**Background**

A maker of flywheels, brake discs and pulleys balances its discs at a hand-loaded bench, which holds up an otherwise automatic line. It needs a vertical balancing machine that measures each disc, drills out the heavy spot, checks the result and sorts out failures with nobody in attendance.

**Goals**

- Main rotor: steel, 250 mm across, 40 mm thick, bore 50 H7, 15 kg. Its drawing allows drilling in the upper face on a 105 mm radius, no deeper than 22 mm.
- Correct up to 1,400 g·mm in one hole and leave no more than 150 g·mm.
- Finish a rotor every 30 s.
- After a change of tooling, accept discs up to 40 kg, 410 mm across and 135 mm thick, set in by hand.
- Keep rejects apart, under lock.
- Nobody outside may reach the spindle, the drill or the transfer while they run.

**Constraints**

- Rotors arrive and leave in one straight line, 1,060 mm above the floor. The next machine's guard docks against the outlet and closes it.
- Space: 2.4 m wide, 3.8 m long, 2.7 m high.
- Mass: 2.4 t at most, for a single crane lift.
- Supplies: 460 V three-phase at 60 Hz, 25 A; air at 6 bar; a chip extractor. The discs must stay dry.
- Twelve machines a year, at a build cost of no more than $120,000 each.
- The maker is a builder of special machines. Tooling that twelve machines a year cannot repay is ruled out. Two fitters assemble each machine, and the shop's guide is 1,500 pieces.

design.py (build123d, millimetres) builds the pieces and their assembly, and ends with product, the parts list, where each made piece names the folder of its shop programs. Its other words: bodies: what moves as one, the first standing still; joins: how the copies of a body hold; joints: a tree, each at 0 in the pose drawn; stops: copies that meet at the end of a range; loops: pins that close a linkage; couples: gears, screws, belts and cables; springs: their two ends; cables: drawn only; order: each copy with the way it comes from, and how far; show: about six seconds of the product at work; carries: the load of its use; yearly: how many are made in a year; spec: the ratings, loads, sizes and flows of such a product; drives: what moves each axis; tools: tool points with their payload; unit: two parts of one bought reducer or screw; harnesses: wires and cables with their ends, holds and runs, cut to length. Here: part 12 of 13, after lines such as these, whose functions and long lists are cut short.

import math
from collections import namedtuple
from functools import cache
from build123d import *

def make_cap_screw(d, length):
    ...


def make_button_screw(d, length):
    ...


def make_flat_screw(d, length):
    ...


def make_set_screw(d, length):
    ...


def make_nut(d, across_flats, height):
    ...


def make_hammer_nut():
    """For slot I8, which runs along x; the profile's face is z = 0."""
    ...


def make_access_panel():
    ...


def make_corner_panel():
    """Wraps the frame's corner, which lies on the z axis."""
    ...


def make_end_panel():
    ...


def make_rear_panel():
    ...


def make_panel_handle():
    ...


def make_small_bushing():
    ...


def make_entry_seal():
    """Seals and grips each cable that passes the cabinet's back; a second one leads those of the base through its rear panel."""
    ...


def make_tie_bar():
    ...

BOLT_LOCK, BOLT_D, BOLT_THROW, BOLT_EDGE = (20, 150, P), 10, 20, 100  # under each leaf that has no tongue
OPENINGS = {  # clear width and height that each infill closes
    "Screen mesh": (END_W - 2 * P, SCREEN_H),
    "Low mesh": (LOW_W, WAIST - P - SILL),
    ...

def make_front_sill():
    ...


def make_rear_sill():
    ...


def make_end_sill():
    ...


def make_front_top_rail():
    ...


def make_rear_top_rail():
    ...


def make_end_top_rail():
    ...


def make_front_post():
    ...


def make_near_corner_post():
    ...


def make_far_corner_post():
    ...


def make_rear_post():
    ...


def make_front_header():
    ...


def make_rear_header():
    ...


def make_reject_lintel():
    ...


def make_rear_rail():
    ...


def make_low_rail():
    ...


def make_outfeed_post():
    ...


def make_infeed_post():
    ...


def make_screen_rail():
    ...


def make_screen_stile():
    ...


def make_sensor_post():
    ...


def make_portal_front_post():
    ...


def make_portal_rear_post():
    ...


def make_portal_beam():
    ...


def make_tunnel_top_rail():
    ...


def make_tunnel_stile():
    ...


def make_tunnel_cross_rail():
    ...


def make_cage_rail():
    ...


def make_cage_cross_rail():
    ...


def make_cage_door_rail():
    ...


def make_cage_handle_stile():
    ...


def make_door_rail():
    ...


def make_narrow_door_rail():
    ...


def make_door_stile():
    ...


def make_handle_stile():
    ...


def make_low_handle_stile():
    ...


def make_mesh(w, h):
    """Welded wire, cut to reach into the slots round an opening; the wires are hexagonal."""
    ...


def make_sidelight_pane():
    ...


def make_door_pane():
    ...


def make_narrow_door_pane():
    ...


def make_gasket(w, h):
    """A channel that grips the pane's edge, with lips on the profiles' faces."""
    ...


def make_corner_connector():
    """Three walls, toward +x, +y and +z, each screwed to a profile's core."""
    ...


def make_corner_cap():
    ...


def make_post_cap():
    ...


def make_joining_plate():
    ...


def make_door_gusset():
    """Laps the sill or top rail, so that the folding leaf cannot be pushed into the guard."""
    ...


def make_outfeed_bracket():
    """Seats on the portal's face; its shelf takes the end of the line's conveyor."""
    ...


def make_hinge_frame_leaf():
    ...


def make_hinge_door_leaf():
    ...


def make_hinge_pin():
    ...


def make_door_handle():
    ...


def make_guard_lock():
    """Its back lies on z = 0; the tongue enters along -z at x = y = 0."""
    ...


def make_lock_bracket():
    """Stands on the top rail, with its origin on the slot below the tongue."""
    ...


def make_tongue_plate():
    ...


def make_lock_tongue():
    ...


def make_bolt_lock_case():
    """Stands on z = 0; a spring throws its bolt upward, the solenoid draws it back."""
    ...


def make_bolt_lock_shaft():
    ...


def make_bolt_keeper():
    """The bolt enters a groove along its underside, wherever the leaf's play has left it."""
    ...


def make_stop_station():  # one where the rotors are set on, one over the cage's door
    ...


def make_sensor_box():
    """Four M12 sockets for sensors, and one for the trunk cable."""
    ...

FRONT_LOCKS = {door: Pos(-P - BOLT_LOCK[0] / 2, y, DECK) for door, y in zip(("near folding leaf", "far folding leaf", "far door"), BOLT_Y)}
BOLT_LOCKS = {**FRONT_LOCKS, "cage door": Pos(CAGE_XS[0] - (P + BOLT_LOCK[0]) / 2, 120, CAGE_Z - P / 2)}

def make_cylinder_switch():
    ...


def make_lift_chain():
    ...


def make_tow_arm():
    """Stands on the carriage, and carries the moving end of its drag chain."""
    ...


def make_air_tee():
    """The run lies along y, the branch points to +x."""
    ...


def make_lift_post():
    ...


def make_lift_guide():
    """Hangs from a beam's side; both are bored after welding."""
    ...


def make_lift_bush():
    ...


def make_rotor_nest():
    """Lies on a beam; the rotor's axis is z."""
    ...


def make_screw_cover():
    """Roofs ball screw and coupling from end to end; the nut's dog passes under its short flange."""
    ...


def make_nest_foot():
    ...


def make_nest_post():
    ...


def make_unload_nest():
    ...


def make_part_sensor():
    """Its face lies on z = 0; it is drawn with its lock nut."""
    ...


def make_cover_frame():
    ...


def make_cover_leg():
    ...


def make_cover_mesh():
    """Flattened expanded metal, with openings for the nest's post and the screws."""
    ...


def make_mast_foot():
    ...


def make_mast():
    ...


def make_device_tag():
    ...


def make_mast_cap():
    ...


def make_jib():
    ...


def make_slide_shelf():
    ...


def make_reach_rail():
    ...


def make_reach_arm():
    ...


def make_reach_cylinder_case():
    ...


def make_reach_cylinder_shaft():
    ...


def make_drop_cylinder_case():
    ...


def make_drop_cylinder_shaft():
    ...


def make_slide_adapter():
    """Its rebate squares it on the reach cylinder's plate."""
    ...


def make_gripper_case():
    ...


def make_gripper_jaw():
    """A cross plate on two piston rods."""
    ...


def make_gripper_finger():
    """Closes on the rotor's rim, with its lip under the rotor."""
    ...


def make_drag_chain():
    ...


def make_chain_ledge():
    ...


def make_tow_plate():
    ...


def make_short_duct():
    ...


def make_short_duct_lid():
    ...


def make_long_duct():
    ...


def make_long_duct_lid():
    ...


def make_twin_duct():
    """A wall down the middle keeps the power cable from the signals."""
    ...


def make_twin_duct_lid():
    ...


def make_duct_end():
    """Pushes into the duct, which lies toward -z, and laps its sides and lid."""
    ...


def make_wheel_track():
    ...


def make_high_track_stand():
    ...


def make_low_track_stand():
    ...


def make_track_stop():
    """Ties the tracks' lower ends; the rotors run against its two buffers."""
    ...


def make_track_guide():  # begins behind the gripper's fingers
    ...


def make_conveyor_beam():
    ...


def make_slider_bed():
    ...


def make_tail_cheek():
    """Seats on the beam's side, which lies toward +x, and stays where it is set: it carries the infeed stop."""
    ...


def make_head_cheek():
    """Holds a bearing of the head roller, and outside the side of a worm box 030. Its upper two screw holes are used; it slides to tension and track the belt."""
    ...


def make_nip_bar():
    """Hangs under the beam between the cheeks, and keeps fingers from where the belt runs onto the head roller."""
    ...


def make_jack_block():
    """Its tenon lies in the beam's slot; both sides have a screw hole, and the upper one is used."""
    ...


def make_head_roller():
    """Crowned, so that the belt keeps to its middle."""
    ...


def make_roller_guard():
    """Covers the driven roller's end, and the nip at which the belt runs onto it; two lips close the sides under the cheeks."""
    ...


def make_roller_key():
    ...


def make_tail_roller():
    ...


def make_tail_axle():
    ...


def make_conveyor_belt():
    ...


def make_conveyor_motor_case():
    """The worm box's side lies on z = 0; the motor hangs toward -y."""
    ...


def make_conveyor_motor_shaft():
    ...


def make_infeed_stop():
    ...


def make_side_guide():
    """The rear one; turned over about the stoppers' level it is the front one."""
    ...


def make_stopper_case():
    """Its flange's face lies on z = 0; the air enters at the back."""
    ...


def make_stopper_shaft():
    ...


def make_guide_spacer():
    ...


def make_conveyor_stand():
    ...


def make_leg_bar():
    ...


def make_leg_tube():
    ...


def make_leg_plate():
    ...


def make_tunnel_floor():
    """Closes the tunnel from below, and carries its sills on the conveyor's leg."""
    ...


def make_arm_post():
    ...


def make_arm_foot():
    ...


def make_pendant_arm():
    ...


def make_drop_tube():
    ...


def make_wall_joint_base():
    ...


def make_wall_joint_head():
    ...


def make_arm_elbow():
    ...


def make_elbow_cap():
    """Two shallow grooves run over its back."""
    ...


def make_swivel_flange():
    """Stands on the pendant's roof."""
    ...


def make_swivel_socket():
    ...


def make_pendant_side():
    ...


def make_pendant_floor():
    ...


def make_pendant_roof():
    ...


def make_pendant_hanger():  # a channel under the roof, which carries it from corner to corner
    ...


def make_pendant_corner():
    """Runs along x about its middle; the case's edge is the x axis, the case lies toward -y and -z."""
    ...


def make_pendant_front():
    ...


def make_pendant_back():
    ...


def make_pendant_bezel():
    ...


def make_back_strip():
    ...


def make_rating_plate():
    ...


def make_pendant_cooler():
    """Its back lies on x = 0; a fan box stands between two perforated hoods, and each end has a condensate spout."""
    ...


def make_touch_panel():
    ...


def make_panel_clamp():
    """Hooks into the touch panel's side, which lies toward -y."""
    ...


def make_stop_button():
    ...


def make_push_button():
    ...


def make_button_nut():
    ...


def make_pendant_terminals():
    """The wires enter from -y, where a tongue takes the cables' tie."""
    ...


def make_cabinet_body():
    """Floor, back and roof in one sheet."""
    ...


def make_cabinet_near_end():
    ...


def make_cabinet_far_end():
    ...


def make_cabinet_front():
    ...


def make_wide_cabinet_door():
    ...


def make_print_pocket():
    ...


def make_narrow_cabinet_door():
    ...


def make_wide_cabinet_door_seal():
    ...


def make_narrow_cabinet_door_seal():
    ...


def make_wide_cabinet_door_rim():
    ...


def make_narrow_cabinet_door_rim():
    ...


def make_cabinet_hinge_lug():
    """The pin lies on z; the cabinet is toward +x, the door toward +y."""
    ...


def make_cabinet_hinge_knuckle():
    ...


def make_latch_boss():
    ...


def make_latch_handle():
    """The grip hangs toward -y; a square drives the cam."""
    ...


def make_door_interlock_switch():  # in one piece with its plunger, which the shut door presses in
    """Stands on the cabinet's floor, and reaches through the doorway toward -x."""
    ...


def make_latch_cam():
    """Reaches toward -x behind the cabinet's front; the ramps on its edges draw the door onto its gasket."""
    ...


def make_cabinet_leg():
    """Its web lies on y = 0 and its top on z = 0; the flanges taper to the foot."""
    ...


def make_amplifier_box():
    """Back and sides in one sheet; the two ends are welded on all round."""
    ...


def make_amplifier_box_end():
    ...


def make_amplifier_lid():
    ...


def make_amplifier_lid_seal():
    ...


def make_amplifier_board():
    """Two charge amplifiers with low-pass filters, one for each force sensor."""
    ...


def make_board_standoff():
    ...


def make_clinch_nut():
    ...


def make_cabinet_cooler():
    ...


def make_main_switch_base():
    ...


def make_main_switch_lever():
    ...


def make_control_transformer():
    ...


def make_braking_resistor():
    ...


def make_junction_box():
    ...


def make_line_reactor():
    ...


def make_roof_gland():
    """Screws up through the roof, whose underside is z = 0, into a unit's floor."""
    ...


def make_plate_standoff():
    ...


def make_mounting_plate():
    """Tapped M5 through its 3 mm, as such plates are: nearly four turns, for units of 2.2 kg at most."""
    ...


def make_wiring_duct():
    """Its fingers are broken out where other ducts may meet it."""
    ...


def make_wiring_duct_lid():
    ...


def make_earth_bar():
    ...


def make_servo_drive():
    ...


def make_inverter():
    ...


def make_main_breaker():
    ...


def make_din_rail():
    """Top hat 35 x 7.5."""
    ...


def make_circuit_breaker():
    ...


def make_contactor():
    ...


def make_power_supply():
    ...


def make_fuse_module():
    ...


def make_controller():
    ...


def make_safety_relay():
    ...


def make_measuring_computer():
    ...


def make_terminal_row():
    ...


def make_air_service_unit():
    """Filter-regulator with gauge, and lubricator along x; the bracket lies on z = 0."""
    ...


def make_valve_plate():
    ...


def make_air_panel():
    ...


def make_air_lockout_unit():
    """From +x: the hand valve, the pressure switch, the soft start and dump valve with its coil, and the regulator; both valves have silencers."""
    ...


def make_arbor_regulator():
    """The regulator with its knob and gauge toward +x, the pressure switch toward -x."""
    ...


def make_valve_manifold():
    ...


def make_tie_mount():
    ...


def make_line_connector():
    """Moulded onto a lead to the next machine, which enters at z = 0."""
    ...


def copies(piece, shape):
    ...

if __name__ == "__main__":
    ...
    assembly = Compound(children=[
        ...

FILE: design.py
        *copies("Lift post", make_lift_post()),  # Lift post
        *copies("Lift guide", make_lift_guide()),  # Lift guide
        *copies("Lift bush", make_lift_bush()),  # Lift bush
        *copies("Screw cover", make_screw_cover()),  # Screw cover
        *copies("Rotor nest", make_rotor_nest()),  # Rotor nest
        *copies("Nest foot", make_nest_foot()),  # Nest foot
        *copies("Nest post", make_nest_post()),  # Nest post
        *copies("Cover leg", make_cover_leg()),  # Cover leg
        *copies("Cover frame", make_cover_frame()),  # Cover frame
        *copies("Tow arm", make_tow_arm()),  # Tow arm
        *copies("Lift chain", make_lift_chain()),  # Lift chain
        *copies("Air tee", make_air_tee()),  # Air tee
        *copies("Cover mesh", make_cover_mesh()),  # Cover mesh
        *copies("Unload nest", make_unload_nest()),  # Unload nest
        *copies("Part sensor", make_part_sensor()),  # Part sensor
        *copies("Mast foot", make_mast_foot()),  # Mast foot
        *copies("Mast", make_mast()),  # Mast
        *copies("Jib", make_jib()),  # Jib
        *copies("Mast cap", make_mast_cap()),  # Mast cap
        *copies("Device tag", make_device_tag()),  # Device tag
        *copies("Slide shelf", make_slide_shelf()),  # Slide shelf
        *copies("Chain ledge", make_chain_ledge()),  # Chain ledge
        *copies("Reach cylinder case", make_reach_cylinder_case()),  # Reach cylinder case
        *copies("Reach cylinder shaft", make_reach_cylinder_shaft()),  # Reach cylinder shaft
        *copies("Slide adapter", make_slide_adapter()),  # Slide adapter
        *copies("Reach arm", make_reach_arm()),  # Reach arm
        *copies("Reach rail", make_reach_rail()),  # Reach rail
        *copies("Drop cylinder case", make_drop_cylinder_case()),  # Drop cylinder case
        *copies("Drop cylinder shaft", make_drop_cylinder_shaft()),  # Drop cylinder shaft
        *copies("Tow plate", make_tow_plate()),  # Tow plate
        *copies("Gripper case", make_gripper_case()),  # Gripper case
        *copies("Gripper jaw", make_gripper_jaw()),  # Gripper jaw
        *copies("Gripper finger", make_gripper_finger()),  # Gripper finger
        *copies("Drag chain", make_drag_chain()),  # Drag chain
        *copies("Short duct", make_short_duct()),  # Short duct
        *copies("Short duct lid", make_short_duct_lid()),  # Short duct lid
        *copies("Duct end", make_duct_end()),  # Duct end
        *copies("Long duct", make_long_duct()),  # Long duct
        *copies("Long duct lid", make_long_duct_lid()),  # Long duct lid
        *copies("Twin duct", make_twin_duct()),  # Twin duct
        *copies("Twin duct lid", make_twin_duct_lid()),  # Twin duct lid
        *copies("Rear panel", make_rear_panel()),  # Rear panel
        *copies("Corner panel", make_corner_panel()),  # Corner panel
        *copies("End panel", make_end_panel()),  # End panel
        *copies("Access panel", make_access_panel()),  # Access panel
        *copies("Panel handle", make_panel_handle()),  # Panel handle
        *copies("Rear sill", make_rear_sill()),  # Rear sill
        *copies("Rear post", make_rear_post()),  # Rear post
        *copies("Reject lintel", make_reject_lintel()),  # Reject lintel
        *copies("Narrow mesh", make_mesh(*OPENINGS["Narrow mesh"])),  # Narrow mesh
        *copies("Rear header", make_rear_header()),  # Rear header
        *copies("Rear rail", make_rear_rail()),  # Rear rail
        *copies("Near corner post", make_near_corner_post()),  # Near corner post
        *copies("Far corner post", make_far_corner_post()),  # Far corner post
        *copies("Rear mesh", make_mesh(*OPENINGS["Rear mesh"])),  # Rear mesh
        *copies("Rear top rail", make_rear_top_rail()),  # Rear top rail
        *copies("End sill", make_end_sill()),  # End sill
        *copies("Outfeed post", make_outfeed_post()),  # Outfeed post
        *copies("Infeed post", make_infeed_post()),  # Infeed post
        *copies("Low mesh", make_mesh(*OPENINGS["Low mesh"])),  # Low mesh
        *copies("Low rail", make_low_rail()),  # Low rail
        *copies("Front sill", make_front_sill()),  # Front sill
        *copies("Front post", make_front_post()),  # Front post
        *copies("Sidelight pane", make_sidelight_pane()),  # Sidelight pane
        *copies("Sidelight gasket", make_gasket(*OPENINGS["Sidelight"])),  # Sidelight gasket
        *copies("Front header", make_front_header()),  # Front header
        *copies("Front top rail", make_front_top_rail()),  # Front top rail
        *copies("End top rail", make_end_top_rail()),  # End top rail
        *copies("Corner connector", make_corner_connector()),  # Corner connector
        *copies("Corner cap", make_corner_cap()),  # Corner cap
        *copies("Hammer nut", make_hammer_nut()),  # Hammer nut
        *copies("Screen rail", make_screen_rail()),  # Screen rail
        *copies("Screen stile", make_screen_stile()),  # Screen stile
        *copies("Screen mesh", make_mesh(*OPENINGS["Screen mesh"])),  # Screen mesh
        *copies("Joining plate", make_joining_plate()),  # Joining plate
        *copies("Sensor post", make_sensor_post()),  # Sensor post
        *copies("Sensor box", make_sensor_box()),  # Sensor box
        *copies("Cylinder switch", make_cylinder_switch()),  # Cylinder switch
        *copies("High track stand", make_high_track_stand()),  # High track stand
        *copies("Low track stand", make_low_track_stand()),  # Low track stand
        *copies("Wheel track", make_wheel_track()),  # Wheel track
        *copies("Track stop", make_track_stop()),  # Track stop
        *copies("Track guide", make_track_guide()),  # Track guide
        *copies("Portal beam", make_portal_beam()),  # Portal beam
        *copies("Portal front post", make_portal_front_post()),  # Portal front post
        *copies("Portal rear post", make_portal_rear_post()),  # Portal rear post
        *copies("Post cap", make_post_cap()),  # Post cap
        *copies("Outfeed bracket", make_outfeed_bracket()),  # Outfeed bracket
        *copies("Tunnel top rail", make_tunnel_top_rail()),  # Tunnel top rail
        *copies("Tunnel cross rail", make_tunnel_cross_rail()),  # Tunnel cross rail
        *copies("Tunnel roof mesh", make_mesh(*OPENINGS["Tunnel roof mesh"])),  # Tunnel roof mesh
        *copies("Tunnel stile", make_tunnel_stile()),  # Tunnel stile
        *copies("Tunnel mesh", make_mesh(*OPENINGS["Tunnel mesh"])),  # Tunnel mesh
        *copies("Conveyor stand", make_conveyor_stand()),  # Conveyor stand
        *copies("Conveyor beam", make_conveyor_beam()),  # Conveyor beam
        *copies("Slider bed", make_slider_bed()),  # Slider bed
        *copies("Head roller", make_head_roller()),  # Head roller
        *copies("Head cheek", make_head_cheek()),  # Head cheek
        *copies("Nip bar", make_nip_bar()),  # Nip bar
        *copies("Jack block", make_jack_block()),  # Jack block
        *copies("Stopper case", make_stopper_case()),  # Stopper case
        *copies("Stopper shaft", make_stopper_shaft()),  # Stopper shaft
        *copies("Tunnel floor", make_tunnel_floor()),  # Tunnel floor
        *copies("Roller key", make_roller_key()),  # Roller key
        *copies("Conveyor motor case", make_conveyor_motor_case()),  # Conveyor motor case
        *copies("Conveyor motor shaft", make_conveyor_motor_shaft()),  # Conveyor motor shaft
        *copies("Tail cheek", make_tail_cheek()),  # Tail cheek
        *copies("Tail axle", make_tail_axle()),  # Tail axle
        *copies("Tail roller", make_tail_roller()),  # Tail roller
        *copies("Conveyor belt", make_conveyor_belt()),  # Conveyor belt
        *copies("Roller guard", make_roller_guard()),  # Roller guard
        *copies("Infeed stop", make_infeed_stop()),  # Infeed stop
        *copies("Guide spacer", make_guide_spacer()),  # Guide spacer
        *copies("Side guide", make_side_guide()),  # Side guide
        *copies("Leg bar", make_leg_bar()),  # Leg bar
        *copies("Leg tube", make_leg_tube()),  # Leg tube
        *copies("Leg plate", make_leg_plate()),  # Leg plate
        *copies("Valve plate", make_valve_plate()),  # Valve plate
        *copies("Valve manifold", make_valve_manifold()),  # Valve manifold
        *copies("Arbor regulator", make_arbor_regulator()),  # Arbor regulator
        *copies("Air panel", make_air_panel()),  # Air panel
        *copies("Air lockout unit", make_air_lockout_unit()),  # Air lockout unit
        *copies("Cage rail", make_cage_rail()),  # Cage rail
        *copies("Cage cross rail", make_cage_cross_rail()),  # Cage cross rail
        *copies("Cage mesh", make_mesh(*OPENINGS["Cage mesh"])),  # Cage mesh
        *copies("Cage roof mesh", make_mesh(*OPENINGS["Cage roof mesh"])),  # Cage roof mesh
        *copies("Hinge frame leaf", make_hinge_frame_leaf()),  # Hinge frame leaf
        *copies("Cage door rail", make_cage_door_rail()),  # Cage door rail
        *copies("Cage handle stile", make_cage_handle_stile()),  # Cage handle stile
        *copies("Cage door mesh", make_mesh(*OPENINGS["Cage door mesh"])),  # Cage door mesh
        *copies("Hinge door leaf", make_hinge_door_leaf()),  # Hinge door leaf
        *copies("Hinge pin", make_hinge_pin()),  # Hinge pin
        *copies("Cabinet body", make_cabinet_body()),  # Cabinet body
        *copies("Cabinet near end", make_cabinet_near_end()),  # Cabinet near end
        *copies("Cabinet far end", make_cabinet_far_end()),  # Cabinet far end
        *copies("Cabinet leg", make_cabinet_leg()),  # Cabinet leg
        *copies("Plate standoff", make_plate_standoff()),  # Plate standoff
        *copies("Mounting plate", make_mounting_plate()),  # Mounting plate
        *copies("Servo drive", make_servo_drive()),  # Servo drive
        *copies("Inverter", make_inverter()),  # Inverter
        *copies("Main breaker", make_main_breaker()),  # Main breaker
        *copies("DIN rail", make_din_rail()),  # DIN rail
        *copies("Circuit breaker", make_circuit_breaker()),  # Circuit breaker
        *copies("Contactor", make_contactor()),  # Contactor
        *copies("Power supply", make_power_supply()),  # Power supply
        *copies("Fuse module", make_fuse_module()),  # Fuse module
        *copies("Controller", make_controller()),  # Controller
        *copies("Safety relay", make_safety_relay()),  # Safety relay
        *copies("Measuring computer", make_measuring_computer()),  # Measuring computer
        *copies("Terminal row", make_terminal_row()),  # Terminal row
        *copies("Control transformer", make_control_transformer()),  # Control transformer
        *copies("Braking resistor", make_braking_resistor()),  # Braking resistor
        *copies("Junction box", make_junction_box()),  # Junction box
        *copies("Line reactor", make_line_reactor()),  # Line reactor
        *copies("Roof gland", make_roof_gland()),  # Roof gland
        *copies("Cabinet cooler", make_cabinet_cooler()),  # Cabinet cooler
        *copies("Air service unit", make_air_service_unit()),  # Air service unit
        *copies("Tie mount", make_tie_mount()),  # Tie mount
        *copies("Tie bar", make_tie_bar()),  # Tie bar
        *copies("Amplifier box", make_amplifier_box()),  # Amplifier box
        *copies("Amplifier box end", make_amplifier_box_end()),  # Amplifier box end
        *copies("Nut M6", make_nut(6, 10, 5.2)),  # Nut M6
        *copies("Amplifier board", make_amplifier_board()),  # Amplifier board
        *copies("Clinch nut", make_clinch_nut()),  # Clinch nut
        *copies("Board standoff", make_board_standoff()),  # Board standoff
        *copies("Small bushing", make_small_bushing()),  # Small bushing
        *copies("Entry seal", make_entry_seal()),  # Entry seal
        *copies("Wiring duct", make_wiring_duct()),  # Wiring duct
        *copies("Wiring duct lid", make_wiring_duct_lid()),  # Wiring duct lid
        *copies("Earth bar", make_earth_bar()),  # Earth bar
        *copies("Amplifier lid", make_amplifier_lid()),  # Amplifier lid
        *copies("Amplifier lid seal", make_amplifier_lid_seal()),  # Amplifier lid seal
        *copies("Cabinet front", make_cabinet_front()),  # Cabinet front
        *copies("Main switch base", make_main_switch_base()),  # Main switch base
        *copies("Main switch lever", make_main_switch_lever()),  # Main switch lever
        *copies("Narrow cabinet door", make_narrow_cabinet_door()),  # Narrow cabinet door
        *copies("Narrow cabinet door seal", make_narrow_cabinet_door_seal()),  # Narrow cabinet door seal
        *copies("Narrow cabinet door rim", make_narrow_cabinet_door_rim()),  # Narrow cabinet door rim
        *copies("Cabinet hinge lug", make_cabinet_hinge_lug()),  # Cabinet hinge lug
        *copies("Cabinet hinge knuckle", make_cabinet_hinge_knuckle()),  # Cabinet hinge knuckle
        *copies("Latch boss", make_latch_boss()),  # Latch boss
        *copies("Latch handle", make_latch_handle()),  # Latch handle
        *copies("Door interlock switch", make_door_interlock_switch()),  # Door interlock switch
        *copies("Button nut", make_button_nut()),  # Button nut
        *copies("Latch cam", make_latch_cam()),  # Latch cam
        *copies("Wide cabinet door", make_wide_cabinet_door()),  # Wide cabinet door
        *copies("Wide cabinet door seal", make_wide_cabinet_door_seal()),  # Wide cabinet door seal
        *copies("Wide cabinet door rim", make_wide_cabinet_door_rim()),  # Wide cabinet door rim
        *copies("Print pocket", make_print_pocket()),  # Print pocket
        *copies("Lock bracket", make_lock_bracket()),  # Lock bracket
        *copies("Guard lock", make_guard_lock()),  # Guard lock
        *copies("Door rail", make_door_rail()),  # Door rail
        *copies("Door stile", make_door_stile()),  # Door stile
        *copies("Handle stile", make_handle_stile()),  # Handle stile
        *copies("Door pane", make_door_pane()),  # Door pane
        *copies("Door gasket", make_gasket(*OPENINGS["Door"])),  # Door gasket
        *copies("Door handle", make_door_handle()),  # Door handle
        *copies("Tongue plate", make_tongue_plate()),  # Tongue plate

        *copies("Lock tongue", make_lock_tongue()),  # Lock tongue
        *copies("Door gusset", make_door_gusset()),  # Door gusset
        *copies("Narrow door rail", make_narrow_door_rail()),  # Narrow door rail
        *copies("Narrow door pane", make_narrow_door_pane()),  # Narrow door pane
        *copies("Narrow door gasket", make_gasket(*OPENINGS["Narrow door"])),  # Narrow door gasket
        *copies("Bolt lock case", make_bolt_lock_case()),  # Bolt lock case
        *copies("Bolt lock shaft", make_bolt_lock_shaft()),  # Bolt lock shaft
        *copies("Bolt keeper", make_bolt_keeper()),  # Bolt keeper
        *copies("Stop station", make_stop_station()),  # Stop station
        *copies("Low handle stile", make_low_handle_stile()),  # Low handle stile
        *copies("Arm foot", make_arm_foot()),  # Arm foot
        *copies("Arm post", make_arm_post()),  # Arm post
        *copies("Wall joint base", make_wall_joint_base()),  # Wall joint base
        *copies("Wall joint head", make_wall_joint_head()),  # Wall joint head
        *copies("Arm elbow", make_arm_elbow()),  # Arm elbow
        *copies("Pendant arm", make_pendant_arm()),  # Pendant arm
        *copies("Drop tube", make_drop_tube()),  # Drop tube
        *copies("Elbow cap", make_elbow_cap()),  # Elbow cap
        *copies("Swivel socket", make_swivel_socket()),  # Swivel socket
        *copies("Swivel flange", make_swivel_flange()),  # Swivel flange
        *copies("Pendant back", make_pendant_back()),  # Pendant back
        *copies("Pendant cooler", make_pendant_cooler()),  # Pendant cooler
        *copies("Back strip", make_back_strip()),  # Back strip
        *copies("Pendant corner", make_pendant_corner()),  # Pendant corner
        *copies("Pendant side", make_pendant_side()),  # Pendant side
        *copies("Pendant floor", make_pendant_floor()),  # Pendant floor
        *copies("Pendant roof", make_pendant_roof()),  # Pendant roof
        *copies("Pendant hanger", make_pendant_hanger()),  # Pendant hanger
        *copies("Rating plate", make_rating_plate()),  # Rating plate
        *copies("Pendant front", make_pendant_front()),  # Pendant front
        *copies("Touch panel", make_touch_panel()),  # Touch panel
        *copies("Panel clamp", make_panel_clamp()),  # Panel clamp
        *copies("Stop button", make_stop_button()),  # Stop button
        *copies("Push button", make_push_button()),  # Push button
        *copies("Pendant terminals", make_pendant_terminals()),  # Pendant terminals
        *copies("Pendant bezel", make_pendant_bezel()),  # Pendant bezel
        *copies("Line connector", make_line_connector()),  # Line connector
        *copies("Button screw M5x12", make_button_screw(5, 12)),  # Button screw M5x12
        *copies("Button screw M6x12", make_button_screw(6, 12)),  # Button screw M6x12
        *copies("Button screw M6x16", make_button_screw(6, 16)),  # Button screw M6x16
        *copies("Button screw M8x25", make_button_screw(8, 25)),  # Button screw M8x25
        *copies("Cap screw M3x6", make_cap_screw(3, 6)),  # Cap screw M3x6
        *copies("Cap screw M4x12", make_cap_screw(4, 12)),  # Cap screw M4x12
        *copies("Cap screw M5x16", make_cap_screw(5, 16)),  # Cap screw M5x16
        *copies("Cap screw M5x20", make_cap_screw(5, 20)),  # Cap screw M5x20
        *copies("Cap screw M6x20", make_cap_screw(6, 20)),  # Cap screw M6x20
        *copies("Cap screw M6x35", make_cap_screw(6, 35)),  # Cap screw M6x35
        *copies("Cap screw M6x45", make_cap_screw(6, 45)),  # Cap screw M6x45
        *copies("Cap screw M6x80", make_cap_screw(6, 80)),  # Cap screw M6x80
        *copies("Cap screw M8x30", make_cap_screw(8, 30)),  # Cap screw M8x30
        *copies("Cap screw M8x45", make_cap_screw(8, 45)),  # Cap screw M8x45
        *copies("Cap screw M8x80", make_cap_screw(8, 80)),  # Cap screw M8x80
        *copies("Cap screw M8x150", make_cap_screw(8, 150)),  # Cap screw M8x150
        *copies("Cap screw M10x25", make_cap_screw(10, 25)),  # Cap screw M10x25
        *copies("Cap screw M10x30", make_cap_screw(10, 30)),  # Cap screw M10x30
        *copies("Cap screw M12x35", make_cap_screw(12, 35)),  # Cap screw M12x35
        *copies("Cap screw M16x45", make_cap_screw(16, 45)),  # Cap screw M16x45
        *copies("Flat screw M6x16", make_flat_screw(6, 16)),  # Flat screw M6x16
        *copies("Flat screw M6x25", make_flat_screw(6, 25)),  # Flat screw M6x25
        *copies("Flat screw M8x35", make_flat_screw(8, 35)),  # Flat screw M8x35
        *copies("Flat screw M10x25", make_flat_screw(10, 25)),  # Flat screw M10x25
        *copies("Set screw M5x8", make_set_screw(5, 8)),  # Set screw M5x8
    ])


def hinge(name, on_body, place, axis, limits=None, moves=None, **more):
    joint = {"name": name, "type": "hinge", "on": on_body, "moves": moves or name, "at": place.position, "axis": axis, **more}
    return {**joint, "range": limits} if limits else joint


def slide(name, on_body, moves, place, axis, limits, **more):
    return {"name": name, "type": "slide", "on": on_body, "moves": moves, "at": place.position, "axis": axis, "range": limits, **more}


def halves(name, copy=1):
    return [f"{name} case-{copy}", f"{name} shaft-{copy}"]


def drive(joint, by, rated, peak, speed, **more):
    return {"joint": joint, "by": by, "rated": rated, "peak": peak, "speed": speed, **more}


def end_stops(joint, stroke, between):
    return [{"joint": joint, "at": end, "between": between} for end in (0, stroke)]


ARM_SWING = 125
DOORS_FREE = {"pendant arm": ARM_SWING, **{door + " bolt": BOLT_THROW for door in FRONT_LOCKS}}
BOLT_PARTS = {door: [f"Bolt lock case-{k}", f"Bolt lock shaft-{k}"] for k, door in enumerate(BOLT_LOCKS, 1)}
DOOR_ENDS = {  # how far each leaf opens, and what meets there
    "near door": (183, ["Door rail-1", "Joining plate-12"]),
    "near folding leaf": (179.6, ["Bolt keeper-1", "Door rail-1"]),
    "far door": (177.4, ["Door handle-3", "Tunnel stile-2"]),
    "far folding leaf": (159.5, ["Door gusset-3", "Front sill-1"]),
    "narrow cabinet door": (145.7, ["Narrow cabinet door-1", "Latch handle-2"]),
    "wide cabinet door": (168.7, ["Print pocket-1", "Cage door rail-1"]),
}

product = {
    "name": "Automatic vertical balancing machine",
    "yearly": 12,
